**Hand-over after the customer visit: radio-controlled spider**

The customer is a toy brand that sells only through its own web shop. It wants a radio-controlled spider for children of six and up, black and furry to look at, with a round abdomen, eight legs, two feelers and flashing eyes. They expect 50,000 a year.

It should seem to walk. Nothing seen from above may give away how it moves. Neighbouring legs step in opposite phase, each foot sweeps at least 15 mm, and no foot drags on the floor. It drives forward and back, turns both ways on the spot and reaches at least 0.25 m/s on a hard floor. Rug edges of 2.5 mm must not stop it.

The five-button 27 MHz handset comes from another supplier and sends the common TX-2B code. The spider must follow it at 8 m.

Limits and ratings:
- at most 330 x 330 x 95 mm with the legs moving, and 450 g ready to run
- 6 V from household cells, 3.6 W drive power, 0.3 h of play on a set

Their returns come from three things: parts broken in the parcel, toys dead on arrival, and toys that burn out when held. So:
- Legs squashed in the box must spring back.
- It survives a fall of 0.8 m onto a hard floor.
- Children will carry it by one leg; allow a 15 N pull.
- Holding it still with the button pressed must do no damage.
- A cell put in backwards must do no harm.
- The cells stay shut away unless a tool is used, and opening them leaves no loose small part.

It is used indoors, on hard floors and short carpet, among dust and hair. It must pass EN 71 and EN 62115.

**Design reasoning**

## What the spider has to withstand

I size the drive at the mass limit of 450 g, which is 4.4 N, or 2.2 N on each of two driven wheels.

- **Rug edge.** A 30 mm wheel against a 2.5 mm step has a lever of √(15² − 12.5²) = 8.3 mm, so it needs 2.2 × 8.3 = 18 mN·m.
- **Speed.** 0.25 m/s on that wheel is 160 rpm.
- **Carrying by a leg.** 15 N along the leg's root.
- **Held still.** The motor stalls for as long as a child keeps the button down.

## Walking, or seeming to walk

| Choice | Taken | Rejected | Why it loses |
|---|---|---|---|
| Support | hidden wheels, legs that only swing | legs that carry | with four feet down, each root takes 1.1 N × 120 mm = 132 mN·m; legs stiff enough for that don't spring back in a parcel |
| Steering | a motor for each side | one motor and a steered wheel | it can't turn on the spot |
| Cells | four AA, two over two | four AA abreast | the box's corners lie 40 mm from the abdomen's axis, where a 96 mm abdomen is 38 mm inside at floor level |
| Motors | leaning back 45° | lying flat | at the crown gear's height they run into the battery box |
| Leg drive | two sliding links a side | a cam for each leg | eight cams to drive and time |

The drive wheels stand at the waist, 40 mm apart between tread centres. Five millimetres further out they would run into the hind levers. The centre of mass should lie about 4 mm behind the axle, so the tail caster carries little. A bare skid under the chin takes the nose in braking. The trough under the output gears is the lowest fixed point, 3 mm above the floor; skid and tail fork stay 3.2 mm above it.

## From 8,000 rpm to the floor

Each size 130 motor gives 1 mN·m at 8,000 rpm. The train is 30/9 × 30/10 × 40/10 = 40:1 in module 0.5.

- Speed: 200 rpm × π × 30 mm = 0.31 m/s.
- Torque: 1 × 40 × 0.63 efficiency = 25 mN·m a wheel, against 18 for the step and about 2 for the legs.
- At the driver's current limit the wheel gets 35 mN·m.

The first stage is a crown gear, because the motor lies lengthwise and the other shafts lie across. The crown, compound and crank gears run on 2 mm steel pins that both sides share. Each 3 mm axle runs in a greased 3.1 mm bush, and a loose pin between the two output gears keeps the axles in line. The gearbox is open below, where it stands on the chassis floor, and toward the links; its other walls keep most hair and flock out. Its top corner, 72 mm above the floor, sets the height of the abdomen.

## Eight legs from two eccentrics a side

A crank gear turns with each wheel. Its two eccentrics, half a turn apart with 1.25 mm throw, slide two flat links. The outer link swings legs 1 and 3, the inner one legs 2 and 4, so neighbours move oppositely.

The lever arms are 10.3, 10, 10.3 and 16.5 mm, which gives ±7.0, 7.2, 7.0 and 4.3°. The hind foot moves least. With about 0.45 mm of the 2.5 mm stroke lost in play, it still sweeps 2.05 / 16.5 × 138 = 17 mm.

A leg and its lever, about 15 g with their mass 70 mm out, need roughly 4 mN·m to reverse at 3.3 Hz. Two of them load a link with 0.8 N.

The front feet are moulded 8.5 mm above the floor. Post play takes 0.15 / 10 × 122 = 1.8 mm, and I allow 1 to 3 mm for sag, so about 4 mm remains while the spider stands level. When braking or reversing drops the nose 3.2 mm onto its skid, 80 mm ahead of the axle, the front feet, about 160 mm ahead, sink 6.4 mm and touch the floor. Leg 1 must be moulded with its foot at least 3 mm higher.

Each leg's keyed 7 mm peg has two barbs that catch in windows of its lever. They offer about 8 mm², so 15 N presses on them with 1.9 MPa. One to four dots tell which leg and lever belong together.

Beside a plain head the bare lever sockets would show from above, most of all those of the hind legs. The head shell therefore has flocked eaves, 1.5 mm thick, with their underside 19 mm above the floor and 2 mm above the levers. In its swing a socket reaches 13 cos 7° + 4.7 sin 7° = 13.5 mm out from its pivot. The eaves reach 14 mm, and 17 mm over the second legs. The rising legs pass that height about 16 mm from their pivots, the second ones nearly 20 mm, so about 2 mm stays free.

## Pieces, materials and processes

At 50,000 a year every plastic piece is worth a mould.

| Pieces | Material | Process | What it asks of the shape |
|---|---|---|---|
| Chassis, head and abdomen shells | ABS | moulded, flocked | 1.5 mm skin, draft, masked mating edges |
| Legs, palps | TPE, 40 Shore D | moulded, flocked | plasma treatment before the flock's glue |
| Door, retaining plate, gearbox halves, wheels | ABS | moulded | thin walls, ribs |
| Gears, links, levers, tail fork and wheel | POM | moulded | gates sunk or clear of running faces |
| Tyres | TPE, 60 Shore A | moulded | stretched over a ridge and six keys |
| Axles | C10C steel | cold-headed, knurled | stepped to 2.6 mm, so the wheel's knurl passes the bush |
| Receiver board | FR4 | etched, placed | all parts on top |

I take a TPE without plasticiser because palps and tyres touch ABS.

Bought parts are motors with their suppressors, pins, a push-on washer, cells, battery contacts, ribbon, slide switch, fuse, plugs and sockets, flashing 3 mm lamps and 13 tapping screws.

## Power that forgives a held wheel or a reversed cell

Two motors at 0.3 A take 3.6 W. Play of 0.3 h uses 0.6 A × 0.3 h = 0.18 Ah, a small part of an alkaline AA cell. AAA cells would also hold that, but they sag more when both motors start.

The motor driver chops at 0.15 V / 0.33 Ω = 0.45 A. A held motor then averages about 0.4 A and heats with 0.4² × 7.5 Ω = 1.2 W, against 4.8 W without a limit. The resettable fuse guards against a short.

Each plus button lies 0.5 mm behind the lips of its slot. A cell's pip reaches it, but the flat end of a reversed cell doesn't. A MOSFET guards the board as well.

The receiver is a 27 MHz super-regenerative detector with an RX-2B decoder, which needs no firmware.

## Leads and aerial

Leads from head to abdomen lie on shelves of the gearbox, 0.8 mm above the tyres. None enters a leg. Motors, supply and eyes plug into the board. The aerial is a stiff wire round the inside of the abdomen.

## Order of assembly and service

1. Load pins, gears, axles and motors into the left gearbox half, close it and press on the wheels.
2. Fit contacts, tail caster and switch to the chassis.
3. Drop levers on their posts and links over their arms, then fit the retaining plate.
4. Screw down the board, lower the gearbox so that the eccentrics enter the flared forks, and plug in the leads.
5. Glue on the palps, and screw both shells on from below.
6. Press in the legs, load the cells and close the door.

The owner opens only the battery door. Its screw hangs captive in it, and a ribbon lifts the cells out. Three screws free the shells for repair.

## Check against the brief

| Target | Verdict |
|---|---|
| 330 x 330 x 95 mm | met: about 300 x 290 x 85 mm at the ends of the swing |
| 450 g | met on estimate: 345 to 395 g; to be weighed |
| 0.25 m/s, turning on the spot | met: 0.31 m/s, one motor a side |
| Opposite phases, 15 mm sweep | met: 17 mm at the hind feet, more at the others |
| No foot drags | missed with the nose on its skid: the front feet sink 6.4 mm, so leg 1 must change; level running to be tested: about 4 mm left if the legs sag as estimated |
| 2.5 mm rug edge | 3 mm clearance and 25 mN·m suffice; tyre grip to be tested |
| Drive hidden from above, furry look | met: flocked shells cover wheels and gears, and the head's eaves reach 14 mm over lever sockets that need 13.5 mm |
| 6 V, 3.6 W, 0.3 h | met by calculation |
| TX-2B code at 8 m | decoder matches; range to be tested |
| Held still | limited to 1.2 W a motor; temperature to be tested |
| Reversed cell | met |
| Tool to open, no loose part | met: one screw, whose 2.6 mm thread, once driven through the door's 2.2 mm hole, can't slip back out |
| Legs spring back, 0.8 m fall, 15 N pull | to be tested |
| EN 71, EN 62115 | to be tested |
| Short carpet, dust and hair | not shown: pile can fill the 3 mm under the trough, and hair can wind round the axles; drag and wear to be tested on carpet |
| Dead on arrival | open: a run with the handset must be added after step 6 |

The weak spots come from my own choices. The middle feet hover nearly 20 mm up, which shows from the side and spoils the walk: legs 2 and 3 must be moulded lower, unless the customer, who must be asked, accepts the gap. Solid legs up to 10.6 mm thick cool slowly in the mould; their cycle time must be worked out before the moulds are ordered. The current limit leaves each wheel only 35 mN·m to start with, so stall and starting currents must be measured on the first board. For the same reason each motor's suppressor is only 2.2 nF: a larger one would trip the limit as it charges.

design.py (build123d, millimetres) builds the pieces and their assembly, and ends with product, the parts list, where each made piece names the folder of its shop programs. Its other words: bodies: what moves as one, the first standing still; joins: how the copies of a body hold; joints: a tree, each at 0 in the pose drawn; stops: copies that meet at the end of a range; loops: pins that close a linkage; couples: gears, screws, belts and cables; rolls: how it runs on the floor; cables: drawn only; order: each copy with the way it comes from, and how far; show: about six seconds of the product at work; along: threaded on before the wire is fixed; yearly: how many are made in a year; spec: the ratings, loads, sizes and flows of such a product; drives: what moves each axis. Part 1 of 2:

FILE: design.py
"""Radio-controlled flocked spider. It looks along -y, +x is its left side. Two hidden wheels drive it; cranks, links and levers swing its legs.
Its five-button 27 MHz handset, a controller in a case of its own, is left out."""

import math
from functools import cache

from build123d import *


LEFT, RIGHT = 1, -1
SIDES = {"left": LEFT, "right": RIGHT}
WALL, INNER_WALL = 1.5, 1.2
DRAFT, LEAST_DRAFT = 0.7, 0.55
PLAY, CLOSE_PLAY = 0.2, 0.15  # running clearance of mouldings, and of the leg drive's posts, forks and notches
LEAD_IN = 0.5
GRIP, TYRE_STRETCH, GLUE_GAP = 0.1, 0.4, 0.06  # a side
HARD_GRIP, KNURL = 0.025, 0.2  # on steel shafts and pins; each shaft has a knurl that much larger under its hub, which is drawn plain
DIMPLE_D, DIMPLE_DEPTH, DIMPLE_AT = 2, 0.6, {"compound": 4.5, "crank": -2.8, "tail": 3}  # a gate's stub on a running face lies in a dimple, this far from the axis

# Skin; its sizes include the pile of the flock
BELLY = 4
FLOOR = BELLY + WALL
BELLY_EDGE, RUNOUT = 3, 0.15
SKID_Y, SKID_Z, SKID_R = -52.6, 3.2, 12  # a bare dome under the chin takes the nose's weight in braking and reversing, and clears a 3 mm mat
LEAN = 1.5  # each dome's equator lies this far past the seam, for draft
HEAD_Y, HEAD_R, HEAD_SEAM, HEAD_TOP, HEAD_DEPTH = -14, 34.5, 19, 52, 32
ABDOMEN_Y, ABDOMEN_R, ABDOMEN_SEAM, ABDOMEN_TOP, ABDOMEN_DEPTH = 61, 48, 34, 79, 53
WAIST_HALF, WAIST_TOP, WAIST_CORNER, WAIST_DRAFT = 26.6, 40.2, 12, 1.5
WAIST_FROM, WAIST_TO = -10, 45
COLLAR_R = 44  # where the head shell ends inside the abdomen
LIP_R, LIP_H = 45, 2
SNOUT_Y, SNOUT_HALF, SNOUT_LENGTH, SNOUT_TOP, SNOUT_FULL, SNOUT_BLEND, CLEFT = -32, 16, 33.5, 42, 2.6, 8, 1.8
JAW = [(BELLY, 3.6), (6, 2), (10, 0.8), (14.5, 0.3), (HEAD_SEAM, 0)]  # height, inset of the mouth lobes
EYE_X, EYE_Y, EYE_Z, EYE_D, EYE_FLANGE = 5.5, -57.9, 25, 3, 1  # lamp T-1, 3 mm

# Legs: heading of the root, roll about it, turn at the knee, and reach and height of hip, knee, arch, ankle and foot
# They are moulded high, the front feet 8.5 above the floor: the play of the posts takes 2 of that, and their own sag 1 to 3
ROOT_Z = 12
LEGS = {
    1: (-44, 9, -20, [(31, 26), (59, 81), (95, 75), (127, 51), (122, 11)]),
    2: (-16, -10, -5, [(34, 19), (40, 70), (68, 69), (106, 64), (128, 19)]),
    3: (17, -8, 2, [(29, 21), (36, 72), (71, 67), (105, 61), (124, 20)]),
    4: (45, -2, 24, [(35, 25), (37, 76), (92, 72), (129, 66), (140, 14)]),
}
LEG_BENDS = {1: (6.5, 14, 9, 100, 19), 2: (7, 12, 9, 120, 16), 3: (7, 12, 9, 120, 16), 4: (7, 12, 9, 120, 10)}
LEG_GIRTH = [(0, 4.8), (0.03, 5.3), (0.15, 5.3), (0.55, 4.6), (1, 3.5)]  # share of the length, radius
FOOT_EDGE = 2.4
SOCKET_END, ROOT_STRAIGHT = 13, 3
LEG_PEG, PALP_PEG, PEG_L = (7, 2.7), (5, 1.8), 8.5  # diameter and flat
BARB_X, BARB_W, BARB_H = (5.1, 7.5), 5, 0.8  # two barbs on each leg's peg spring into windows of its lever
DOT_R, DOT_DEPTH, DOT_PITCH = 0.6, 0.3, 1.4  # one to four dots tell which leg and lever belong together
EAVES, EAVE_HALF, EAVE_CORNER = {1: 14, 2: 17, 3: 14, 4: 14}, 7, 2  # reach from each leg's pivot; the legs rise past the eaves 2 mm or more further out
PALP_ROOT, PALP_BALL = (21.8, -48, 11.5), 6.2
PALP = [(0, 0), (8, 13), (30, 21), (47, 4)]  # forward, up
PALP_SEAT = 1.5  # the socket's floor lies this far past the middle of the ball
PALP_BENDS, PALP_SPLAY, PALP_LEAN = (9, 7), 0.1, -0.3
PALP_GIRTH = [(0, 5.3), (0.4, 4.3), (1, 3.4)]

# Tapping screws 2.6 x 8, and 2.6 x 10 through the gearbox's lugs
SCREW_D, SCREW_L, LONG_SCREW_L, SCREW_HEAD_D, SCREW_HEAD_H = 2.6, 8, 10, 4.9, 2.15
PILOT, THREAD, CLEAR, BOSS_D, SINK_D, TOWER_D, SEAT = 2.1, 6, 2.9, 5.4, 5.8, 8.4, 2
CAPTIVE_D, CAPTIVE_L, CAPTIVE_HOLE = 1.9, 2.2, 2.2  # the door's screw is driven through the door once, and then hangs in it by its waist

# Drive train, 9:30, 10:30 and 10:40 in module 0.5; places are (y, z), spans are distances from the middle
# Under load the play of the greased bores opens each mesh by 0.1.
MODULE, PRESSURE, SHIFT, BACKLASH = 0.5, 20, 0.3, 0.05
MOTOR_TEETH, CROWN_TEETH, PINION_TEETH, COMPOUND_TEETH, OUTPUT_TEETH = 9, 30, 10, 30, 40
RATIO = CROWN_TEETH / MOTOR_TEETH * COMPOUND_TEETH / PINION_TEETH * OUTPUT_TEETH / PINION_TEETH
SHAFT_D, BORE, HUB_D, PIN_L, CRANK_PIN_L = 2, 2.1, 4, 30, 36
PIN_SEAT = {LEFT: SHAFT_D - HARD_GRIP, RIGHT: 2.05}  # the pins stand fast in the left half while the gears are loaded
AXLE_D, AXLE_BORE, AXLE_HUB_D, BUSH_D, AXLE_POINT = 3, 3.1, 5.6, 6, 0.3
WHEEL_SEAT_D = AXLE_D - 2 * KNURL  # the wheel's knurl passes through the bush without touching it
GEAR_SEAT, PILOT_PIN_L = (3.2, 7.7), 6  # a loose pin between the output gears keeps the two axles in line
TYRE_D, RIM_D, WHEEL_X = 30, 25, (17.2, 23.2)
RIDGE_W, RIDGE_H, RIM_WALL, KEY_D, KEYS = 1.2, 0.6, 1.2, 1.6, 6
AXLE = Vector(27.5, TYRE_D / 2)
TRAIN_ANGLE, CRANK_ANGLE, MOTOR_ANGLE = 62, 150, 45


def polar(radius, angle):
    return Vector(radius, 0).rotate(Axis.Z, angle)


def centres(teeth, other):
    return MODULE * (teeth + other) / 2


COMPOUND = AXLE + polar(centres(OUTPUT_TEETH, PINION_TEETH), TRAIN_ANGLE)
CROWN = COMPOUND + polar(centres(COMPOUND_TEETH, PINION_TEETH), TRAIN_ANGLE)
CRANK = AXLE + polar(centres(OUTPUT_TEETH, OUTPUT_TEETH), CRANK_ANGLE)
HUB_X, OUTPUT_X, COMPOUND_X, CROWN_X = 0.1, (3, 6), (6.5, 9), (10.6, 12.1)
CROWN_R, CROWN_TIP = (7.2, 8.6), 1.95
MOTOR_D, MOTOR_FLATS, MOTOR_L, MOTOR_NOSE, MOTOR_TAIL, MOTOR_SHAFT = 20, 15, 25, (6, 1.6), (10, 2), 9.5  # size 130
MOTOR_X, MOTOR_FACE, PINION_L, TAG_S, TAG_L = MOTOR_FLATS / 2, 15.1, 5, 3, 3
CASE_IN, CASE_OUT, CASE_WALL = MOTOR_FLATS + 0.1, 16.3, INNER_WALL
CASE_HALF, CASE_FRONT, CASE_TOP, CASE_REAR = MOTOR_D / 2 + 0.2, -1.2, 36.3, 50.2
CASE_SKIRT, CASE_STEP = (13, 39.2), 17.9
BUSH_RIBS = [(TRAIN_ANGLE, 11), (0, 12.2), (-90, 9.2)]  # angle, length: to the next pin's seat, to the skirt and to the floor
TONGUE_H, TONGUE_SLANT, SIDE_TONGUE, END_TONGUE = 6, 10, (32, 12), 19  # middle and length along the motor; length across it
GUIDE_PEG, GUIDE_PEG_H = (3, 1.2), 5  # cones on the floor that take the gearbox's skirt between them
SHELF_X, SHELF_Z, SHELF_L = 22.8, 31.4, 22  # carries the leads over the wheel


def along_motor(distance, aside=0):
    return CROWN + polar(distance, MOTOR_ANGLE) + polar(aside, MOTOR_ANGLE + 90)


CASE_SCREWS = [Vector(47, 24.6), along_motor(20, 14.8)]

# Leg drive
THROW, ECCENTRIC_D = 1.25, {"inner": 12.2, "outer": 6.6}
LINK_T, LINK_X, LINK_FRONT, PRONG = 2.2, {"inner": 10.5, "outer": 13}, -34, 2.2
FORK_FLARE, NOTCH_FLARE = (1, 1.6), 1.8  # the forks find the eccentrics at any angle, and the notches find levers that stand 10 degrees off
PIVOTS = {1: (23.3, -28), 2: (20.5, -16), 3: (23.3, -4), 4: (27, 8.5)}
LINK_WINDOWS, WINDOW_H = {"inner": [(-26, 11), (-5, 14)], "outer": []}, 5  # middle, length
LINK_OF = {1: "outer", 2: "inner", 3: "outer", 4: "inner"}
POST_D, POST_LAND, POST_POINT, SLEEVE_D, SLEEVE_H, SOCKET_D, SOCKET_CONE = 3, 2.2, 1.2, 6.6, 10, 9.4, 4.2
ARM_T, ARM_TIP, ARM_NECK, ARM_ROOT, WIDE_NOTCH, GUSSET = 2.6, 4, 2.6, 4.4, 9.6, 3.4
LEVER_SEAT = ROOT_Z - SLEEVE_H / 2
PLATE_Z, PLATE_T = ROOT_Z + SLEEVE_H / 2 + PLAY, 1.4
LUG_Z, LUG_T, LUG_W, LUG_X, LUG_Y, LUG_CHEEK = PLATE_Z + PLATE_T, 2.6, 8.4, 20.2, (2.3, 47), 5
PLATE_SCREW_Y = -31
RIB = 1.1
GUIDES = [(LINK_X["inner"] - (LINK_T + RIB) / 2 - PLAY, 12), (LINK_X["outer"] + (LINK_T + RIB) / 2 + PLAY, 10)]  # middle, top
GATE_Z = LEVER_SEAT - 0.6
FORE_GATE = [(18.5, -33), (34.5, -48.5), (44, -13), (22.8, -10.2)]  # opening for legs 1 and 2
HIND_GATE = [(22, -9.6), (42, -7.5), (42, 18), (22, 18)]  # opening for legs 3 and 4

# Battery box for four AA cells (IEC LR6, up to 14.5 across and 49.2 to 50.5 long), two over two
CELL_D, CELL_L, CELL_PITCH = 14.3, 50.3, 14.5
BAY_Y, BAY_X, BAY_HALF, BAY_TOP, BAY_CHAMFER = 69.4, 27.85, 14.9, 34.65, 3.4
CELL_Z = (FLOOR + CELL_PITCH / 2, FLOOR + CELL_PITCH * 1.5)
COLUMNS = (BAY_Y - CELL_PITCH / 2, BAY_Y + CELL_PITCH / 2)
CELLS = [(COLUMNS[0], CELL_Z[1], RIGHT), (COLUMNS[1], CELL_Z[1], LEFT), (COLUMNS[0], CELL_Z[0], LEFT), (COLUMNS[1], CELL_Z[0], RIGHT)]  # y, z, side of the plus pole
SLOT_W, SLOT_T, SLOT_LIP, LIP_T = 10.4, 1.1, 1.5, 0.9
CONTACT_T, CONTACT_W, CONTACT_END, CONTACT_CORNER, CONTACT_BARB = 0.3, 9.8, 6.3, 0.5, 0.3  # a plate ends CONTACT_END from its cell's middle
BUTTON_D, BUTTON_H = 5, 1.5  # the button lies 0.5 behind the slots' lips: a cell's pip reaches it, its flat end doesn't
COIL_WIRE, COIL_D, COIL_TURNS, COIL_FREE, COIL_H = 0.5, (6.1, 3), 4, 7, 4  # the cells press it to between 4.9 and 3.3, with 3 to 6 N
MARK_X, MARK, MARK_DEPTH = 21, (4, 1), 0.25  # the poles' signs, in the box's roof and inside the door
SOLDER_TAG, SOLDER_HOLE, RIBBON_W, RIBBON_T, RIBBON_END = (3, 40.5), 1.2, 10, 0.1, 82
FUSE, FUSE_PITCH, FUSE_LEAD = (3, 6.9, 7.6), 5.1, (0.5, 5)
DOOR_LEDGE, DOOR_CORNER, DOOR_SCREW_Y, DOOR_SEAT = 1.7, 4, 48.8, 6
EAR_W, EAR_L, EAR_RAMP = 12, 8.6, (56.8, 59.6)  # the ear runs on under the box's wall, and out under the front cell
DOOR_RIB_Y, DOOR_RIB_L, DOOR_RIB_H = (55.5, BAY_Y), 48, 2.8
NICK_X, NICK_D = -13, 7
TAB_X, TAB_W, TAB_L, TAB_T = 15.5, 10, 3, 1.5

# Tail wheel: its fork swivels on a steel pin
TAIL_Y, TRAIL, TAIL_D, TAIL_W, TAIL_PIN_L, KINGPIN_L = 98.6, 4.5, 12, 3.6, 8, 15
WELL_R, WELL_TOP, FORK_TOP, BRIDGE_T = 11.1, 14.7, 14.3, 1.8
STEM_D, STEM_TOP, THRUST_D, THRUST_Z, SWIVEL_TOP = 5, 16.6, 3.4, 17.1, 25.2

# Shell screws, switch and board
HEAD_SCREW = (0, -43, 28)
ABDOMEN_SCREW = (38.6, ABDOMEN_Y, 40)
SWITCH_Y, SWITCH, SWITCH_KNOB, KNOB_L, SWITCH_TRAVEL, SWITCH_PITCH, SWITCH_PIN = -16, (6.6, 12.7, 6.4), 3, 7, 2.2, 4.7, 4
BOARD, BOARD_Y, BOARD_Z, BOARD_CLIP = (45, 35, 1.2), 85, 44, 8
BOARD_HOLES = [(-18, -4), (18, -4)]
AERIAL = (-19.5, 7.5)
SENSE_VOLTS, SENSE_OHMS = 0.15, 0.33  # the motor driver chops each motor's current at their ratio
PLUG_PITCH, SOCKET_H, PLUG_TOP = 2, 6, 8  # JST PH
SOCKETS = {"supply": (-10.8, -1, 2), "right motor": (-3.6, -1, 2), "left motor": (3.6, -1, 2), "eyes": (16, 4, 4)}  # x, y, poles

UP = (Align.CENTER, Align.CENTER, Align.MIN)
DOWN = (Align.CENTER, Align.CENTER, Align.MAX)


def slope(angle):
    return math.tan(math.radians(angle))


def both(x, *rest):
    return [(x, *rest), (-x, *rest)]


def boss(spots, d, root, tip, mode=Mode.ADD, draft=DRAFT):
    """Round bosses or cores along z, d across at the tip and wider at the root."""
    radii = (d / 2 + abs(tip - root) * slope(draft), d / 2)[:: 1 if tip > root else -1]
    with Locations(*[(*tuple(spot)[:2], min(root, tip)) for spot in spots]):
        Cone(*radii, abs(tip - root), align=UP, mode=mode)


def holes(spots, d, start, end):
    with Locations(*[(*tuple(spot)[:2], min(start, end)) for spot in spots]):
        Cylinder(d / 2, abs(end - start), align=UP, mode=Mode.SUBTRACT)


def lead_ins(spots, d, mouth, way, size=LEAD_IN):
    """Chamfers at the mouths of holes that go in along +z or -z."""
    boss(spots, d, mouth, mouth + way * size, Mode.SUBTRACT, 45)


def pilots(spots, mouth, floor):
    """Cored holes for tapping screws: PILOT across at the middle of the thread."""
    boss(spots, PILOT - 2 * (abs(floor - mouth) - THREAD / 2) * slope(LEAST_DRAFT), mouth, floor, Mode.SUBTRACT, LEAST_DRAFT)


def inset(corners, by):
    """A counter-clockwise outline, moved inward."""
    corners, moved = [Vector(c) for c in corners], []
    for a, b, c in zip(corners[-1:] + corners, corners, corners[1:] + corners[:1]):
        u, v = [(q - p).normalized().rotate(Axis.Z, 90) for p, q in ((a, b), (b, c))]
        moved.append(b + (u + v) * (by / (1 + u.dot(v))))
    return moved


def prism(corners, root, tip, draft=DRAFT, corner=0):
    """A counter-clockwise outline at the height root, drawn in by the draft toward tip."""
    with BuildPart() as body:
        for z, by in ((root, 0), (tip, abs(tip - root) * slope(draft))):
            with BuildSketch(Plane.XY.offset(z)) as outline:
                Polygon(*inset(corners, by), align=None)
                if corner:
                    fillet(outline.vertices(), corner)
        loft(ruled=True)
    return body.part


def oblong(x, y, width, length):
    return [(x + i * width / 2, y + j * length / 2) for i, j in ((-1, -1), (1, -1), (1, 1), (-1, 1))]


def handed(shape, side, plane=Plane.YZ):
    return shape if side == LEFT else shape.mirror(plane)


# ---------------------------------------------------------------- skin; each body is drawn "under" millimetres below its surface


def oval(radius, height, middle, start, end):
    """A stretch of an ellipse about the height "middle", between two heights."""
    first, last = (math.asin(min((z - middle) / height, 1)) for z in (start, end))
    angles = [first + (last - first) * k / 8 for k in range(9)]
    return Spline(*[(radius * math.cos(a), middle + height * math.sin(a)) for a in angles],
                  tangents=[(-radius * math.sin(a), height * math.cos(a)) for a in (first, last)])


def meridian(y):
    return Plane((0, y, 0), polar(1, 130), polar(1, 40))


def dome(y, radius, seam, top, under):
    with BuildPart() as body:
        with BuildSketch(meridian(y)):
            with BuildLine():
                flank = oval(radius - under, top - seam + LEAN - under, seam - LEAN, seam - under / 2, top)
                Polyline(flank @ 1, (0, seam - under / 2), flank @ 0)
            make_face()
        revolve(axis=Axis((0, y, 0), (0, 0, 1)))
    return body.part


def bowl(y, radius, seam, depth, under):
    low, high = BELLY + under - RUNOUT, seam + under / 2
    with BuildPart() as body:
        with BuildSketch(meridian(y)) as profile:
            with BuildLine():
                flank = oval(radius - under, depth - under, seam + LEAN, low, high)
                Polyline(flank @ 1, (0, high), (0, low), flank @ 0)
            make_face()
            fillet(profile.vertices().group_by(Axis.Y)[0].sort_by(Axis.X)[-1], BELLY_EDGE - under)
            split(bisect_by=Plane.XZ.offset(-BELLY - under), keep=Keep.BOTTOM)
        revolve(axis=Axis((0, y, 0), (0, 0, 1)))
    return body.part


def snout(rows):
    """Rows: height, half width, length ahead of SNOUT_Y, depth of the cleft between the mouth lobes."""
    with BuildPart() as body:
        for z, half, length, cleft in rows:
            flank = [(half * share, SNOUT_Y - length * (1 - share**SNOUT_FULL) ** (1 / SNOUT_FULL)) for share in (1, 0.98, 0.92, 0.8, 0.62, 0.42, 0.21)]
            with BuildSketch(Plane.XY.offset(z)):
                with BuildLine():
                    Spline(*flank, (0, SNOUT_Y - length + cleft), *[(-x, y) for x, y in flank[::-1]], tangents=((0, -1), (0, 1)))
                    Polyline((-half, SNOUT_Y), (0, SNOUT_Y + half / 2), (half, SNOUT_Y))
                make_face()
        loft()
    return body.part


def brow(under):
    base, height = HEAD_SEAM - LEAN, SNOUT_TOP - HEAD_SEAM + LEAN - under
    first = math.degrees(math.asin((LEAN - under / 2) / height))
    angles = [math.radians(a) for a in (first, 17, 30, 43, 56, 69, 82)]
    return snout([(base + height * math.sin(a), (SNOUT_HALF - under) * math.cos(a), (SNOUT_LENGTH - under) * math.cos(a), CLEFT * share)
                  for a, share in zip(angles, (1, 0.6, 0.1, 0, 0, 0, 0))])


def jaw(under):
    lift = lambda z: z + under * (1 - (z - BELLY) / (HEAD_SEAM - BELLY) / 2)
    return snout([(lift(z), SNOUT_HALF - by - under, SNOUT_LENGTH - by - under, CLEFT) for z, by in JAW])


def waist(under, top, start=WAIST_FROM, end=WAIST_TO):
    """The tunnel from head to abdomen: its roof, or the tray under it."""
    far = WAIST_TOP - under if top else BELLY + under
    seam = HEAD_SEAM + abs(under) / 2 * (-1 if top else 1)
    half, narrow = WAIST_HALF - under, WAIST_HALF - under - abs(far - seam) * slope(WAIST_DRAFT)
    with BuildPart() as body:
        with BuildSketch(Plane.XZ.offset(-start + under)) as section:
            Polygon(*[(-half, seam), (half, seam), (narrow, far), (-narrow, far)][:: 1 if top else -1], align=None)
            if top:
                fillet(section.vertices().group_by(Axis.Y)[-1], WAIST_CORNER - under)
            else:
                chamfer(section.vertices().group_by(Axis.Y)[0], 1.2 - under / 2)
        extrude(amount=end - start + 2 * under, dir=(0, 1, 0))
    return body.part


@cache
def head_body(under=0):
    with BuildPart() as body:
        add(dome(HEAD_Y, HEAD_R, HEAD_SEAM, HEAD_TOP, under))
        add(brow(under))
        fillet(body.edges().filter_by(lambda edge: edge.center().Y < SNOUT_Y and edge.center().Z > EYE_Z), SNOUT_BLEND + under)
        add(waist(under, top=True))
    return body.part


@cache
def abdomen_body(under=0):
    return dome(ABDOMEN_Y, ABDOMEN_R, ABDOMEN_SEAM, ABDOMEN_TOP, under)


@cache
def abdomen_bowl(under=0):
    return bowl(ABDOMEN_Y, ABDOMEN_R, ABDOMEN_SEAM, ABDOMEN_DEPTH, under)


@cache
def head_tray(under=0):
    with BuildPart() as body:
        add(bowl(HEAD_Y, HEAD_R, HEAD_SEAM, HEAD_DEPTH, under))
        add(jaw(under))
        add(waist(under, top=False))
    return body.part


def collar():
    """What the abdomen takes away from the back of the head shell."""
    with BuildPart() as body:
        boss([(0, ABDOMEN_Y)], 2 * COLLAR_R, HEAD_TOP, HEAD_SEAM - WALL)
    return body.part


def waist_arch():
    return waist(-PLAY / 2, top=True, start=0, end=WAIST_TO - 10)


def eye_pins(length=12):
    with BuildPart() as pins:
        with BuildSketch(Plane.XZ.offset(-EYE_Y)):
            with Locations(*both(EYE_X, EYE_Z)):
                Circle(EYE_D / 2 + GLUE_GAP)
        extrude(amount=length)
    return pins.part


def inner_boss(spots, tip, root, within):
    """Screw bosses that hang from the roof of a shell, cored out nearly to the roof."""
    with BuildPart() as bosses:
        boss(spots, BOSS_D, root + 10, tip)
        add(within, mode=Mode.INTERSECT)
        pilots(spots, tip, root)
    return bosses.part


def eaves():
    """Flat brims that hide the lever sockets from above; they start inside the head, which is hollowed afterwards."""
    with BuildPart() as brims:
        for number, reach in EAVES.items():
            outline = [Vector(*PIVOTS[number]) + Vector(c).rotate(Axis.Z, LEGS[number][0]) for c in oblong(reach / 2 - 3, 0, reach + 6, 2 * EAVE_HALF)]
            add(prism(outline, HEAD_SEAM, HEAD_SEAM + WALL, corner=EAVE_CORNER))
        mirror(about=Plane.YZ)
    return brims.part


def make_head_shell():
    with BuildPart() as shell:
        add(head_body())
        add(eaves())
        add(head_body(WALL), mode=Mode.SUBTRACT)
        add(collar(), mode=Mode.SUBTRACT)
        add(inner_boss([HEAD_SCREW], HEAD_SCREW[2], HEAD_SCREW[2] + 10.6, head_body(WALL / 2)))
        with BuildPart():  # seats of the lamps
            for spot in both(EYE_X, EYE_Y - EYE_FLANGE - 3):
                add(prism(oblong(*spot, EYE_D + 2.4, 6.2), EYE_Z + 10, EYE_Z - EYE_D / 2 - 1.1))
            add(brow(WALL / 2), mode=Mode.INTERSECT)
        add(eye_pins(), mode=Mode.SUBTRACT)
    return shell.part


def make_abdomen_shell():
    with BuildPart() as shell:
        add(abdomen_body())
        add(abdomen_body(WALL), mode=Mode.SUBTRACT)
        add(waist_arch(), mode=Mode.SUBTRACT)
        add(inner_boss(both(*ABDOMEN_SCREW), ABDOMEN_SCREW[2], ABDOMEN_SCREW[2] + 15.8, abdomen_body(WALL / 2)))
    return shell.part


# ---------------------------------------------------------------- legs and palps


def bent(corners, radii):
    """A centre line through the corners, with a radius at each."""
    with BuildLine() as line:
        start = corners[0]
        for a, b, c, radius in zip(corners, corners[1:], corners[2:], radii):
            u, v = (b - a).normalized(), (c - b).normalized()
            back = radius * slope(u.get_angle(v) / 2)
            Line(start, b - u * back)
            start = b + v * back
            TangentArc(b - u * back, start, tangent=u)
        Line(start, corners[-1])
    return line.wire()


def limb(line, girth):
    """A round limb along a centre line: it tapers between the bends, and ends blunt."""
    runs = line.order_edges()
    shares = [0, *(line.param_at_point(bend @ 0.5) for bend in runs[1::2]), 1]
    radii = [next(r0 + (r1 - r0) * (share - a) / (b - a) for (a, r0), (b, r1) in zip(girth, girth[1:]) if share <= b) for share in shares]
    with BuildPart() as body:
        for straight, r0, r1 in zip(runs[::2], radii, radii[1:]):
            with BuildSketch(Plane(straight @ 0, straight % 0, ((straight % 0).cross(Vector(1, 2, 0))))):
                Polygon((0, 0), (straight.length, 0), (straight.length, r1), (0, r0), align=None)
            revolve(axis=Axis(straight @ 0, straight % 0))
        for bend, radius in zip(runs[1::2], radii[1:]):
            with BuildSketch(Plane(bend @ 0, (bend % 0).cross(bend % 1), bend % 0)):
                Circle(radius)
            revolve(axis=Axis(bend.arc_center, (bend % 0).cross(bend % 1)), revolution_arc=math.degrees(bend.length / bend.radius))
        fillet(body.faces().filter_by(GeomType.PLANE).sort_by_distance(line @ 1)[0].edges(), FOOT_EDGE)
    return body.part


def peg(plane, size, length, more=0):
    """The keyed peg of legs and palps, or its socket, along the plane's normal; the flat faces the plane's x."""
    d, flat = size
    with BuildPart() as body:
        with BuildSketch(plane):
            Circle(d / 2 + more)
            with Locations((flat + more + d / 2, 0)):
                Rectangle(d, 2 * d, mode=Mode.SUBTRACT)
        extrude(amount=length)
    return body.part


def dots(plane, count):
    """A row of dimples along the plane's x."""
    with Locations(*[plane * Pos(k * DOT_PITCH, 0, DOT_R - DOT_DEPTH) for k in range(count)]):
        Sphere(DOT_R, rotation=(90, 0, 0), mode=Mode.SUBTRACT)


def femur(number):
    hip, knee = [Vector(reach, 0, z - ROOT_Z) for reach, z in LEGS[number][3][:2]]
    return Axis(hip, knee - hip)


@cache
def make_leg(number, side=LEFT):
    """The origin is the leg's pivot, and x runs out along its peg."""
    if side == RIGHT:
        return mirror(make_leg(number), Plane.XZ)
    _, roll, turn, joints = LEGS[number]
    axis, corners = femur(number), [Vector(reach, 0, z - ROOT_Z) for reach, z in joints]
    corners[2:] = [axis.position + (c - axis.position).rotate(Axis((0, 0, 0), axis.direction), turn) for c in corners[2:]]
    line = bent([Vector(SOCKET_END, 0), Vector(SOCKET_END + ROOT_STRAIGHT, 0), *corners], LEG_BENDS[number])
    flat = Vector(0, 1, 0).rotate(Axis.X, -roll)
    with BuildPart() as leg:
        add(limb(line, LEG_GIRTH))
        add(peg(Plane((SOCKET_END - PEG_L, 0, 0), flat, (1, 0, 0)), LEG_PEG, PEG_L, GRIP))
        shoulder = leg.faces().filter_by(Plane.YZ).sort_by(Axis.X)[1]
        fillet(shoulder.inner_wires()[0].edges(), LEAD_IN)
        chamfer(leg.faces().sort_by(Axis.X)[0].edges(), 0.4)
        with BuildPart():
            with Locations(Plane((BARB_X[0], 0, 0), flat, (1, 0, 0))):
                Cone(LEG_PEG[0] / 2, LEG_PEG[0] / 2 + BARB_H, BARB_X[1] - BARB_X[0], align=UP)
                Box(BARB_W, 2 * SOCKET_D, PEG_L, mode=Mode.INTERSECT)
        dots(Plane(Vector(BARB_X[1], 0, 0) + flat * (LEG_PEG[1] + GRIP), (1, 0, 0), flat), number)
    return leg.part


@cache
def make_palp(side=LEFT):
    """The origin is the middle of the root ball."""
    if side == RIGHT:
        return mirror(make_palp(), Plane.YZ)
    line = bent([Vector(PALP_SPLAY * ahead + PALP_LEAN * up, -ahead, up) for ahead, up in PALP], PALP_BENDS)
    with BuildPart() as palp:
        Sphere(PALP_BALL, rotation=(0, 90, 0))
        add(limb(line, PALP_GIRTH))
        add(peg(Plane((PALP_SEAT, 0, 0), (0, 0, 1), (-1, 0, 0)), PALP_PEG, PEG_L, GLUE_GAP), mode=Mode.SUBTRACT)
    return palp.part


# ---------------------------------------------------------------- chassis


def leg_gates():
    """The openings in the tray's rim through which the levers reach out."""
    with BuildPart() as gates:
        add([prism(outline, HEAD_SEAM + 1, GATE_Z, 1.5) for outline in (FORE_GATE, HIND_GATE)])
        mirror(about=Plane.YZ)
    return gates.part


def waist_gap():
    """The opening in the front of the abdomen's bowl, which the head shell closes."""
    top = ABDOMEN_SEAM + LIP_H + 1
    return prism(oblong(0, 20, 2 * (WAIST_HALF + PLAY / 2 + (top - HEAD_SEAM) * slope(DRAFT)), 30), top, HEAD_SEAM)


def bay_outline():
    """The mouth of the battery box, with a T-slot at each edge of the contacts."""
    edge, inner = (CELL_PITCH + SLOT_W) / 2, (CELL_PITCH - SLOT_W) / 2
    slot, lip = BAY_X - SLOT_T, BAY_X - SLOT_T - LIP_T
    corner = [(lip, BAY_HALF), (lip, edge - SLOT_LIP), (slot, edge - SLOT_LIP), (slot, edge), (BAY_X, edge)]
    middle = [(BAY_X, inner), (slot, inner), (slot, inner + SLOT_LIP), (lip, inner + SLOT_LIP)]
    end = lambda half: [(x, -y) for x, y in half] + half[::-1]
    return [(x, BAY_Y + y) for x, y in end(corner + middle) + [(-x, -y) for x, y in end(corner)]]


def end_wall(z):
    return BAY_X - (z - FLOOR) * slope(LEAST_DRAFT)


def bay_block(grow):
    """The battery box, grown all round; the front edge of its roof is bevelled under the motors."""
    with BuildPart() as block:
        add(prism(oblong(0, BAY_Y, 2 * (BAY_X + grow), 2 * (BAY_HALF + grow)) if grow else bay_outline(), FLOOR, BAY_TOP + grow, LEAST_DRAFT))
        with Locations(Plane((0, BAY_Y - BAY_HALF + BAY_CHAMFER, BAY_TOP), (1, 0, 0), (0, -1, 1)).offset(grow)):
            Box(100, 30, 10, align=UP, mode=Mode.SUBTRACT)
    return block.part


DOOR_FRONT, DOOR_REAR = BAY_Y - BAY_HALF - DOOR_LEDGE, BAY_Y + BAY_HALF + DOOR_LEDGE
EAR_TOP, DOOR_BOSS_TOP = DOOR_SEAT + 1.4, DOOR_SEAT + SCREW_L + 1.5


def door_outline(grow, nick=True):
    """The door's seat, with the nick for a fingernail beside it."""
    with BuildSketch(Plane.XY.offset(BELLY)) as outline:
        with Locations((0, BAY_Y)):
            RectangleRounded(2 * (BAY_X + DOOR_LEDGE + grow), 2 * (BAY_HALF + DOOR_LEDGE + grow), DOOR_CORNER + grow)
        if nick:
            with Locations((NICK_X, DOOR_FRONT)):
                Circle(NICK_D / 2 + grow)
    return outline.sketch


def door_ear(grow, end, up=0):
    """The door's ear or its pocket, from its nose back to the y "end"."""
    nose = DOOR_SCREW_Y - EAR_L / 2 - grow
    with BuildPart() as ear:
        add(prism(oblong(0, (nose + end) / 2, EAR_W + 2 * grow, end - nose), BELLY, EAR_TOP + up))
        fillet(ear.edges().filter_by(lambda edge: edge.center().Y < DOOR_SCREW_Y and abs((edge % 0).Z) > 0.9), DOOR_CORNER + grow)
    return ear.part


def pole_marks(z, cells):
    """Plus and minus, sunk into the face at the height z, beside the ends of these cells."""
    with BuildSketch(Plane.XY.offset(z)) as signs:
        for y, _, plus in cells:
            with Locations(*both(MARK_X, y)):
                Rectangle(*MARK)
            with Locations((plus * MARK_X, y)):
                Rectangle(*MARK, rotation=90)
    extrude(signs.sketch, amount=MARK_DEPTH, both=True, mode=Mode.SUBTRACT)


def tab_windows(inside):
    """Where the door's tabs pass under the wall of the box (inside) and lie on the floor behind it."""
    with BuildPart() as windows:
        with Locations(*both(TAB_X, DOOR_REAR, FLOOR - (0 if inside else PLAY / 2))):
            if inside:
                Box(TAB_W + 1, DOOR_LEDGE + 0.5, TAB_T + 1.3, align=(Align.CENTER, Align.MAX, Align.MIN))
            else:
                Box(TAB_W + 1, TAB_L + 1, TAB_T + 1.3, align=(Align.CENTER, Align.MIN, Align.MIN))
    return windows.part


def palp_pegs():
    with BuildPart() as pegs:
        add(peg(Plane(Vector(PALP_ROOT) + (PALP_SEAT, 0, 0), (0, 0, 1), (-1, 0, 0)), PALP_PEG, 2 * PEG_L))
        chamfer(pegs.faces().sort_by(Axis.X)[-1].edges(), 0.4)
        mirror(about=Plane.YZ)
    return pegs.part


SHELL_SCREWS = [HEAD_SCREW, *both(*ABDOMEN_SCREW)]
BOARD_SCREWS = [(x, BOARD_Y + y) for x, y in BOARD_HOLES]
POSTS = [spot for pivot in PIVOTS.values() for spot in both(*pivot)]
TROUGH_R, TROUGH_HALF = MODULE * (OUTPUT_TEETH / 2 + 1) + 0.3, OUTPUT_X[1] + 0.8


def post(point):
    """A lever runs on two straight lands, one at each end of its sleeve; the post is drafted between them and above them."""
    top = LEVER_SEAT + SLEEVE_H
    low, high = LEVER_SEAT + POST_LAND, top - POST_LAND
    wide, narrow = (POST_D / 2 + way * (high - low) / 2 * slope(LEAST_DRAFT) for way in (1, -1))
    neck = narrow - (LUG_Z - top) * slope(1)
    with BuildPart() as body:
        with BuildSketch(Plane.XZ):
            Polygon((0, FLOOR), (wide, FLOOR), (wide, low), (narrow, high), (narrow, top), (neck, LUG_Z), (neck - point * slope(30), LUG_Z + point), (0, LUG_Z + point), align=None)
        revolve(axis=Axis.Z)
    return body.part


def bowl_fittings():
    """What stands in the abdomen's bowl and would pierce its skin."""
    with BuildPart() as fittings:
        add(bay_block(INNER_WALL))
        extrude(door_outline(WALL), amount=2 * WALL - 0.1)
        add(door_ear(PLAY + WALL, BAY_Y - BAY_HALF, WALL))
        boss([(0, TAIL_Y)], 2 * (WELL_R + INNER_WALL), BELLY, WELL_TOP + WALL)
        add(prism(oblong(0, TAIL_Y - WELL_R - 0.7, 10, 4), BELLY, WELL_TOP + WALL))
        boss(both(*ABDOMEN_SCREW), TOWER_D, BELLY, ABDOMEN_SCREW[2])
        with BuildPart(mode=Mode.INTERSECT):
            add(abdomen_bowl(WALL / 2))
            with Locations((0, ABDOMEN_Y, ABDOMEN_SEAM - WALL)):
                Cylinder(LIP_R, 10, align=UP)
    return fittings.part


@cache
def make_chassis():
    with BuildPart() as chassis:
        # tray and bowl, with the pegs of the palps and the lip that locates the abdomen shell
        add(head_tray())
        add(palp_pegs())
        add(abdomen_bowl())
        boss(both(*PIVOTS[4]), SLEEVE_D + 1.6, GATE_Z, BELLY, draft=5)
        boss([(0, ABDOMEN_Y)], 2 * (ABDOMEN_R - WALL - 0.3), ABDOMEN_SEAM, ABDOMEN_SEAM + LIP_H, draft=4)
        with BuildPart(mode=Mode.SUBTRACT):
            add(abdomen_bowl(WALL))
            with Locations((0, ABDOMEN_Y, ABDOMEN_SEAM - WALL)):
                Cylinder(LIP_R + 1, 3 * LIP_H, align=UP)
            boss([(0, ABDOMEN_Y)], 2 * LIP_R - 0.5, ABDOMEN_SEAM + 2 * LIP_H, BELLY, Mode.INTERSECT)
        add(head_tray(WALL), mode=Mode.SUBTRACT)
        add(waist_gap(), mode=Mode.SUBTRACT)
        add(leg_gates(), mode=Mode.SUBTRACT)

        # skid
        with BuildPart():
            with Locations((0, SKID_Y, SKID_Z + SKID_R)):
                Sphere(SKID_R)
            Box(200, 200, BELLY + RUNOUT, align=UP, mode=Mode.INTERSECT)

        # pointed posts of the leg levers, guides of the links, bosses of the retaining plate, and bosses and guide pegs of the gearbox
        boss(POSTS, SLEEVE_D - 1.4, FLOOR, LEVER_SEAT - 0.05)
        for number, pivot in PIVOTS.items():
            with Locations(*both(*pivot)):
                add(post(POST_POINT if number < 4 else HEAD_SEAM - LUG_Z - PLAY / 2))  # the hind posts stand under the head's rim
        for x, top in GUIDES:
            for spot in both(x, (LINK_FRONT + CASE_SKIRT[0] - 1) / 2):
                add(prism(oblong(*spot, RIB, CASE_SKIRT[0] - 1 - LINK_FRONT), FLOOR, top))
        for spots, top in (([(0, PLATE_SCREW_Y), *both(LUG_X, LUG_Y[0])], PLATE_Z), (both(LUG_X, LUG_Y[1]), LUG_Z)):
            boss(spots, BOSS_D, FLOOR, top)
            pilots(spots, top, FLOOR)
        off = GUIDE_PEG[0] / 2 + CLOSE_PLAY / 2
        skirt = CASE_SKIRT[1] - (CASE_IN - off) * slope(LEAST_DRAFT)
        with Locations(*[spot for y in (skirt - off, skirt + CASE_WALL + off) for spot in both(CASE_IN - off, y, FLOOR)]):
            Cone(GUIDE_PEG[0] / 2, GUIDE_PEG[1] / 2, GUIDE_PEG_H, align=UP)

        # pocket of the switch
        seat = PLATE_Z - SWITCH[2]
        add(prism(oblong(0, SWITCH_Y, SWITCH[0] + 3, SWITCH[1] + 3), FLOOR, seat + 3))
        with Locations((0, SWITCH_Y, seat)):
            Box(SWITCH[0] + PLAY, SWITCH[1] + PLAY, 3, align=UP, mode=Mode.SUBTRACT)
        add(prism(oblong(0, SWITCH_Y, SWITCH[0] - 1.2, SWITCH[1] - 2), BELLY, seat), mode=Mode.SUBTRACT)

        # tower of the head's screw
        boss([HEAD_SCREW], TOWER_D, FLOOR, HEAD_SCREW[2])

        # trough under the output gears, slots for the wheels
        with BuildPart():
            with Locations(Plane.YZ * Pos(AXLE)):
                Cylinder(TROUGH_R + 1.2, 2 * (TROUGH_HALF + WALL))
            Box(100, 100, FLOOR, align=UP, mode=Mode.INTERSECT)
        with Locations(Plane.YZ * Pos(AXLE)):
            Cylinder(TROUGH_R, 2 * TROUGH_HALF, mode=Mode.SUBTRACT)
        with Locations(*both(sum(WHEEL_X) / 2, AXLE.X, BELLY)):
            Box(WHEEL_X[1] - WHEEL_X[0] + 1.2, TYRE_D - 5, WALL, align=UP, mode=Mode.SUBTRACT)

        # battery box, the seat of its door, the well of the tail wheel and the towers of the abdomen's screws
        add(bowl_fittings())
        add(bay_block(0), mode=Mode.SUBTRACT)
        extrude(door_outline(0), amount=WALL, mode=Mode.SUBTRACT)
        add(prism(oblong(SLOT_T - BAY_X - 0.25, BAY_Y, SLOT_T + 1.2, CELL_PITCH - SLOT_W + 0.56), BAY_TOP, CELL_Z[0] + CONTACT_END, LEAST_DRAFT))
        with Locations(*[(SLOT_T / 2 - end_wall(BAY_TOP), y, CELL_Z[1] + CONTACT_END) for y in COLUMNS]):
            Box(SLOT_T, SOLDER_TAG[0] + 0.4, 10, align=UP, mode=Mode.SUBTRACT)
        add([tab_windows(True), tab_windows(False)], mode=Mode.SUBTRACT)
        pole_marks(BAY_TOP, CELLS[:2])
        boss([(0, DOOR_SCREW_Y)], BOSS_D, EAR_TOP, DOOR_BOSS_TOP)
        add(door_ear(PLAY, EAR_RAMP[0]), mode=Mode.SUBTRACT)
        pilots([(0, DOOR_SCREW_Y)], EAR_TOP, DOOR_BOSS_TOP)
        swivel = [(0, TAIL_Y)]
        boss(swivel, STEM_D + 2 * (2 * PLAY + INNER_WALL), WELL_TOP, THRUST_Z + WALL)
        boss(swivel, BOSS_D, THRUST_Z, SWIVEL_TOP)
        boss(swivel, 2 * WELL_R, BELLY, WELL_TOP, Mode.SUBTRACT)
        boss(swivel, STEM_D + 4 * PLAY, WELL_TOP, THRUST_Z, Mode.SUBTRACT)
        holes(swivel, BORE, THRUST_Z, SWIVEL_TOP)
        boss(swivel, BORE, THRUST_Z, SWIVEL_TOP - POST_LAND, Mode.SUBTRACT, LEAST_DRAFT)
        lead_ins(swivel, BORE, THRUST_Z, 1, 0.3)
        boss(BOARD_SCREWS, BOSS_D, BAY_TOP + INNER_WALL, BOARD_Z)
        pilots(BOARD_SCREWS, BOARD_Z, BAY_TOP + INNER_WALL)
        for spot in SHELL_SCREWS:
            boss([spot], SINK_D, BELLY, spot[2] - SEAT, Mode.SUBTRACT)
            holes([spot], CLEAR, spot[2] - SEAT, spot[2])
    return chassis.part


def make_battery_door():
    spot = [(0, DOOR_SCREW_Y)]
    with BuildPart() as door:
        add(door_ear(0, EAR_RAMP[1]))
        with BuildSketch(Plane.YZ):
            Polygon((EAR_RAMP[0], EAR_TOP), (EAR_RAMP[1], FLOOR), (EAR_RAMP[1], EAR_TOP), align=None)
        extrude(amount=EAR_W, both=True, mode=Mode.SUBTRACT)
        extrude(door_outline(-PLAY, nick=False), amount=WALL)
        add([prism(oblong(0, y, DOOR_RIB_L, RIB), FLOOR, FLOOR + DOOR_RIB_H) for y in DOOR_RIB_Y])
        boss(spot, SINK_D - 0.2, BELLY, DOOR_SEAT, Mode.SUBTRACT)
        holes(spot, CAPTIVE_HOLE, DOOR_SEAT, EAR_TOP)
        with Locations(*both(TAB_X, DOOR_REAR - DOOR_LEDGE, FLOOR)):
            Box(TAB_W, DOOR_LEDGE + TAB_L, TAB_T, align=(Align.CENTER, Align.MIN, Align.MIN))
        with Locations((NICK_X, DOOR_FRONT, FLOOR)):  # a fingernail gets under the edge here
            Box(NICK_D, 2 * (DOOR_LEDGE - PLAY), 1, mode=Mode.SUBTRACT)
        pole_marks(FLOOR, CELLS[2:])
    return door.part


def make_retaining_plate():
    rim = SLEEVE_D / 2 - 0.3
    half = [(PIVOTS[1][0] + rim, LINK_FRONT + 2), (PIVOTS[3][0] + rim, LUG_Y[0]), (PIVOTS[4][0] + rim, PIVOTS[4][1] - rim + 1), (PIVOTS[4][0] + rim, PIVOTS[4][1] + rim),
            (CASE_IN + 0.2, PIVOTS[4][1] + rim), (CASE_IN + 0.2, CASE_FRONT)]
    half.insert(0, (LINK_X["inner"], LINK_FRONT - 2))
    with BuildPart() as plate:
        with BuildSketch() as outline:
            Polygon(*half, *[(-x, y) for x, y in half[::-1]], align=None)
            fillet(outline.vertices().filter_by(lambda v: abs(v.X) > LUG_X), 2.4)
            with Locations(*POSTS):
                Circle((POST_D + PLAY) / 2, mode=Mode.SUBTRACT)
            with Locations((0, PLATE_SCREW_Y), *both(LUG_X, LUG_Y[0])):
                Circle(CLEAR / 2, mode=Mode.SUBTRACT)
            with Locations((0, SWITCH_Y)):
                RectangleRounded(3.4, SWITCH[1], 1, mode=Mode.SUBTRACT)
        extrude(amount=PLATE_T)
        lead_ins(POSTS, POST_D + PLAY, 0, 1, 0.3)
    return plate.part


# ---------------------------------------------------------------- bought battery contacts; x across, y up, z toward the cell

CONTACTS = {  # the middles of its buttons and of its coils
    "double": ([(0, CELL_Z[0])], [(0, CELL_Z[1])]),
    "bridge": ([(CELL_PITCH / 2, CELL_Z[0])], [(-CELL_PITCH / 2, CELL_Z[0])]),
    "plus": ([(0, CELL_Z[1])], []),
    "minus": ([], [(0, CELL_Z[1])]),
}
CONTACT_MIDDLE = sum(CELL_Z) / 2


def make_contact(kind):
    """A plate with a barb at each edge, which bites into its slot. The coils are drawn a few tenths into the cells."""
    buttons, coils = CONTACTS[kind]
    xs, ys = zip(*buttons, *coils)
    wide, middle = max(xs) - min(xs), (max(ys) + min(ys)) / 2
    edge, barb = (wide + CONTACT_W) / 2, (wide + SLOT_W) / 2 - (middle - FLOOR) * slope(LEAST_DRAFT) + CONTACT_BARB
    rise = COIL_H - COIL_WIRE / 2 - CONTACT_T
    with BuildPart() as contact:
        with BuildSketch():
            with Locations((0, middle)):
                RectangleRounded(2 * edge, max(ys) - min(ys) + 2 * CONTACT_END, CONTACT_CORNER)
                Polygon((-barb, 0), (-edge, -1.5), (edge, -1.5), (barb, 0), (edge, 1.5), (-edge, 1.5), align=None)
            if len(xs) == 1:
                with Locations((0, SOLDER_TAG[1])):
                    RectangleRounded(SOLDER_TAG[0], SOLDER_TAG[1] - middle, CONTACT_CORNER, align=(Align.CENTER, Align.MAX))
                with Locations((0, SOLDER_TAG[1] - SOLDER_TAG[0] / 2)):
                    Circle(SOLDER_HOLE / 2, mode=Mode.SUBTRACT)
        extrude(amount=CONTACT_T)
        for spot in buttons:
            boss([spot], BUTTON_D - 2 * (BUTTON_H - CONTACT_T), CONTACT_T, BUTTON_H, draft=45)
            boss([spot], BUTTON_D - 2 * BUTTON_H, 0, BUTTON_H - CONTACT_T, Mode.SUBTRACT, 45)
        for x, y in coils:
            wire = Edge.make_helix(rise / COIL_TURNS, rise, COIL_D[0] / 2, (x, y, CONTACT_T), angle=math.degrees(math.atan((COIL_D[1] - COIL_D[0]) / 2 / rise)))
            with BuildSketch(Plane(wire @ 0, z_dir=wire % 0)):
                Circle(COIL_WIRE / 2)
            sweep(path=wire, is_frenet=True)
    return contact.part


def make_ribbon():
    """Glued to the box's rear wall, it runs round the cells, and its tail lies across them under the door: a pull brings them out. x and y are the spider's y and z."""
    wall = lambda z: BAY_HALF - (z - FLOOR) * slope(LEAST_DRAFT) - RIBBON_T / 2
    roof, low, crest = BAY_TOP - RIBBON_T / 2, FLOOR + RIBBON_T / 2, FLOOR + DOOR_RIB_H + 1
    turn = (CELL_D + RIBBON_T) / 2
    front = COLUMNS[0] - turn
    way = [(BAY_Y + wall(CELL_Z[1]), CELL_Z[1]), (BAY_Y + wall(roof), roof), (front, roof), (front, low),
           (BAY_Y - 3.2, low), (BAY_Y, crest), (BAY_Y + 3.2, low), (RIBBON_END, low)]
    line = bent([Vector(corner) for corner in way], (0.5, turn - 1, turn, 4, 1.2, 4))
    with BuildPart() as ribbon:
        with BuildSketch(Plane(line @ 0, (0, 0, 1), line % 0)):
            Rectangle(RIBBON_W, RIBBON_T)
        sweep(path=line)
    return ribbon.part


# ---------------------------------------------------------------- gears; z runs outward from the spider's middle


def half_tooth(count, shift, radius):
    """Half the angle that an involute tooth takes up at a radius."""
    pitch, involute = MODULE * count / 2, lambda a: math.tan(a) - a
    base = pitch * math.cos(math.radians(PRESSURE))
    thickness = MODULE * (math.pi / 2 + 2 * shift * slope(PRESSURE)) - BACKLASH
    return math.degrees(thickness / 2 / pitch + involute(math.radians(PRESSURE)) - involute(math.acos(min(base / radius, 1))))


def teeth(count, shift, z):
    """The outline of a spur gear at the height z, with a tooth on +x."""
    pitch = MODULE * count / 2
    root, tip = pitch - MODULE * (1.25 - shift), pitch + MODULE * (1 + shift) - (0.07 if shift > 0 else 0)
    start = max(root, pitch * math.cos(math.radians(PRESSURE)))
    flank = lambda tooth, hand, radius: polar(radius, 360 * tooth / count + hand * half_tooth(count, shift, radius))
    edges = []
    for tooth in range(count):
        for hand in (-1, 1):
            edges.append(Edge.make_three_point_arc(*[flank(tooth, hand, r) for r in (start, (start + tip) / 2, tip)]))
            if start > root:
                edges.append(Edge.make_line(flank(tooth, hand, root), flank(tooth, hand, start)))
        edges += [Edge.make_line(flank(tooth, -1, tip), flank(tooth, 1, tip)), Edge.make_line(flank(tooth, 1, root), flank(tooth + 1, -1, root))]
    return Face(Wire(edges)).translate((0, 0, z))


def gear(count, shift, start, end):
    extrude(teeth(count, shift, start), amount=end - start, dir=(0, 0, 1))


def bore(d, start, end, land=None):
    """A bore with a lead-in at its end. Beyond a plain land from there, it widens by the draft."""
    holes([(0, 0)], d, start, end)
    if land:
        boss([(0, 0)], d, start, end - land, Mode.SUBTRACT, LEAST_DRAFT)
    with Locations((0, 0, end)):
        Cone(d / 2, d / 2 + 0.2, 0.3, align=DOWN, mode=Mode.SUBTRACT)


def gate_dimple(radius, face):
    boss([(radius, 0)], DIMPLE_D, face, face - DIMPLE_DEPTH, Mode.SUBTRACT, 5)


def make_pinion():
    with BuildPart() as pinion:
        gear(MOTOR_TEETH, SHIFT, 0, PINION_L)
        bore(SHAFT_D - HARD_GRIP, 0, PINION_L)
    return pinion.part


def crown_tooth():
    """At each radius it is the rack tooth that runs with the motor's pinion there."""
    base = MODULE * MOTOR_TEETH / 2 * math.cos(math.radians(PRESSURE))
    with BuildPart() as tooth:
        for radius in CROWN_R:
            rolling = radius * MOTOR_TEETH / CROWN_TEETH
            half = rolling * math.radians(180 / MOTOR_TEETH - half_tooth(MOTOR_TEETH, SHIFT, rolling)) - BACKLASH
            width = lambda z: half + (z - MOTOR_X - rolling) * math.tan(math.acos(base / rolling))
            tip, root = MOTOR_X + CROWN_TIP, CROWN_X[0]
            with BuildSketch(Plane.YZ.offset(radius)):
                Polygon((-width(tip), tip), (width(tip), tip), (min(width(root), 0.75), root), (-min(width(root), 0.75), root), align=None)
        loft(ruled=True)
    return tooth.part


def make_crown_gear():
    tooth = crown_tooth()
    with BuildPart() as crown:
        with Locations((0, 0, CROWN_X[0])):
            Cylinder(CROWN_R[1] + 0.1, CROWN_X[1] - CROWN_X[0], align=UP)
        with PolarLocations(0, CROWN_TEETH):
            add(tooth)
        gear(PINION_TEETH, SHIFT, COMPOUND_X[0] - 0.3, CROWN_X[0])
        boss([(0, 0)], HUB_D - 0.2, COMPOUND_X[0] - 0.3, HUB_X)
        bore(BORE, HUB_X, CROWN_X[1], land=4)
    return crown.part

def make_compound_gear():
    with BuildPart() as compound:
        gear(COMPOUND_TEETH, -SHIFT, *COMPOUND_X)
        gear(PINION_TEETH, SHIFT, OUTPUT_X[0] - 0.3, COMPOUND_X[0])
        boss([(0, 0)], HUB_D - 0.2, OUTPUT_X[0] - 0.3, HUB_X)
        bore(BORE, HUB_X, COMPOUND_X[1])
        gate_dimple(DIMPLE_AT["compound"], COMPOUND_X[1])
    return compound.part


def make_output_gear():
    with BuildPart() as output:
        gear(OUTPUT_TEETH, -SHIFT, *OUTPUT_X)
        boss([(0, 0)], MODULE * OUTPUT_TEETH - 5, OUTPUT_X[0], sum(OUTPUT_X) / 2, Mode.SUBTRACT)
        boss([(0, 0)], AXLE_HUB_D, sum(OUTPUT_X) / 2, HUB_X)
        boss([(0, 0)], AXLE_HUB_D, OUTPUT_X[1], GEAR_SEAT[1])
        bore(AXLE_D - HARD_GRIP, *GEAR_SEAT)
        holes([(0, 0)], BORE, HUB_X, GEAR_SEAT[0])
        lead_ins([(0, 0)], BORE, HUB_X, 1, 0.3)
    return output.part


ECCENTRIC_STEP = sum(LINK_X.values()) / 2


def make_crank_gear():
    """The small eccentric lies within the outline of the large one, so that both leave the mould."""
    with BuildPart() as crank:
        gear(OUTPUT_TEETH, SHIFT, *OUTPUT_X)
        boss([(THROW, 0)], ECCENTRIC_D["inner"] - 0.05, OUTPUT_X[1], ECCENTRIC_STEP, draft=LEAST_DRAFT)
        boss([(-THROW, 0)], ECCENTRIC_D["outer"] - 0.05, ECCENTRIC_STEP, CASE_IN - PLAY, draft=LEAST_DRAFT)
        boss([(THROW, 0)], ECCENTRIC_D["inner"] - 3, OUTPUT_X[0], ECCENTRIC_STEP - 1.5, Mode.SUBTRACT)
        boss([(0, 0)], HUB_D + 0.2, ECCENTRIC_STEP - 1.5, HUB_X)
        bore(BORE, HUB_X, CASE_IN - PLAY, land=7)
        gate_dimple(DIMPLE_AT["crank"], CASE_IN - PLAY)
    return crank.part


# ---------------------------------------------------------------- gearbox; x and y are the spider's y and z

MOTOR_FRONT, MOTOR_BACK = MOTOR_FACE - PLAY, MOTOR_FACE + MOTOR_L + PLAY


def beside_motor(aside, y=None, z=None):
    """The point at that y or z on a line beside the motor's axis."""
    start, way = along_motor(0, aside), polar(1, MOTOR_ANGLE)
    return start + way * ((y - start.X) / way.X if z is None else (z - start.Y) / way.Y)


def case_rooms():
    """The room of the gears, open toward the floor and the links; the motor's cradle; the notches for its two ends."""
    front = MOTOR_FRONT - CASE_WALL
    gears = [(CASE_FRONT, 0), (CASE_SKIRT[1], 0), (CASE_SKIRT[1], CASE_STEP), (CASE_REAR, CASE_STEP), beside_motor(-CASE_HALF, y=CASE_REAR),
             along_motor(front, -CASE_HALF), along_motor(front, CASE_HALF), beside_motor(CASE_HALF, z=CASE_TOP), (CASE_FRONT, CASE_TOP)]
    cradle = [along_motor(MOTOR_FRONT, -CASE_HALF), along_motor(MOTOR_BACK, -CASE_HALF), along_motor(MOTOR_BACK, CASE_HALF), along_motor(MOTOR_FRONT, CASE_HALF)]
    with BuildPart() as rooms:
        add([prism(outline, 0, CASE_IN, LEAST_DRAFT) for outline in (gears, cradle)])
        for middle, d in ((MOTOR_FRONT - CASE_WALL / 2, MOTOR_NOSE[0]), (MOTOR_BACK + CASE_WALL / 2, MOTOR_TAIL[0])):
            with BuildSketch(Plane(along_motor(middle), polar(1, MOTOR_ANGLE + 90), polar(1, MOTOR_ANGLE))):
                with BuildLine():
                    r = d / 2 + 0.05
                    flank = Polyline((-r, MOTOR_X), (-r - 0.3, -TONGUE_H), (r + 0.3, -TONGUE_H), (r, MOTOR_X))
                    ThreePointArc(flank @ 1, (0, MOTOR_X + r), flank @ 0)
                make_face()
            extrude(amount=CASE_WALL, both=True)
    return rooms.part


def tongues(notches=False):
    """Four walls of the left cradle rise past the joint: they hold the right motor, and lead the right half home by notches in its walls."""
    walls = [(along_motor(SIDE_TONGUE[0], hand * (CASE_HALF + CASE_WALL / 2)), 0, SIDE_TONGUE[1]) for hand in (-1, 1)]
    walls += [(along_motor(middle), 90, END_TONGUE) for middle in (MOTOR_FRONT - CASE_WALL / 2, MOTOR_BACK + CASE_WALL / 2)]
    more, thick, tip = (PLAY, 1.5 * CASE_WALL, TONGUE_H + PLAY) if notches else (0, CASE_WALL, -TONGUE_H)
    with BuildPart() as body:
        for middle, turn, length in walls:
            for z in (0, tip):
                with BuildSketch(Plane.XY.offset(z)):
                    with Locations(middle):
                        Rectangle(length + more - 2 * abs(z) * slope(TONGUE_SLANT), thick - 2 * abs(z) * slope(LEAST_DRAFT), rotation=MOTOR_ANGLE + turn)
            loft(ruled=True)
    return body.part
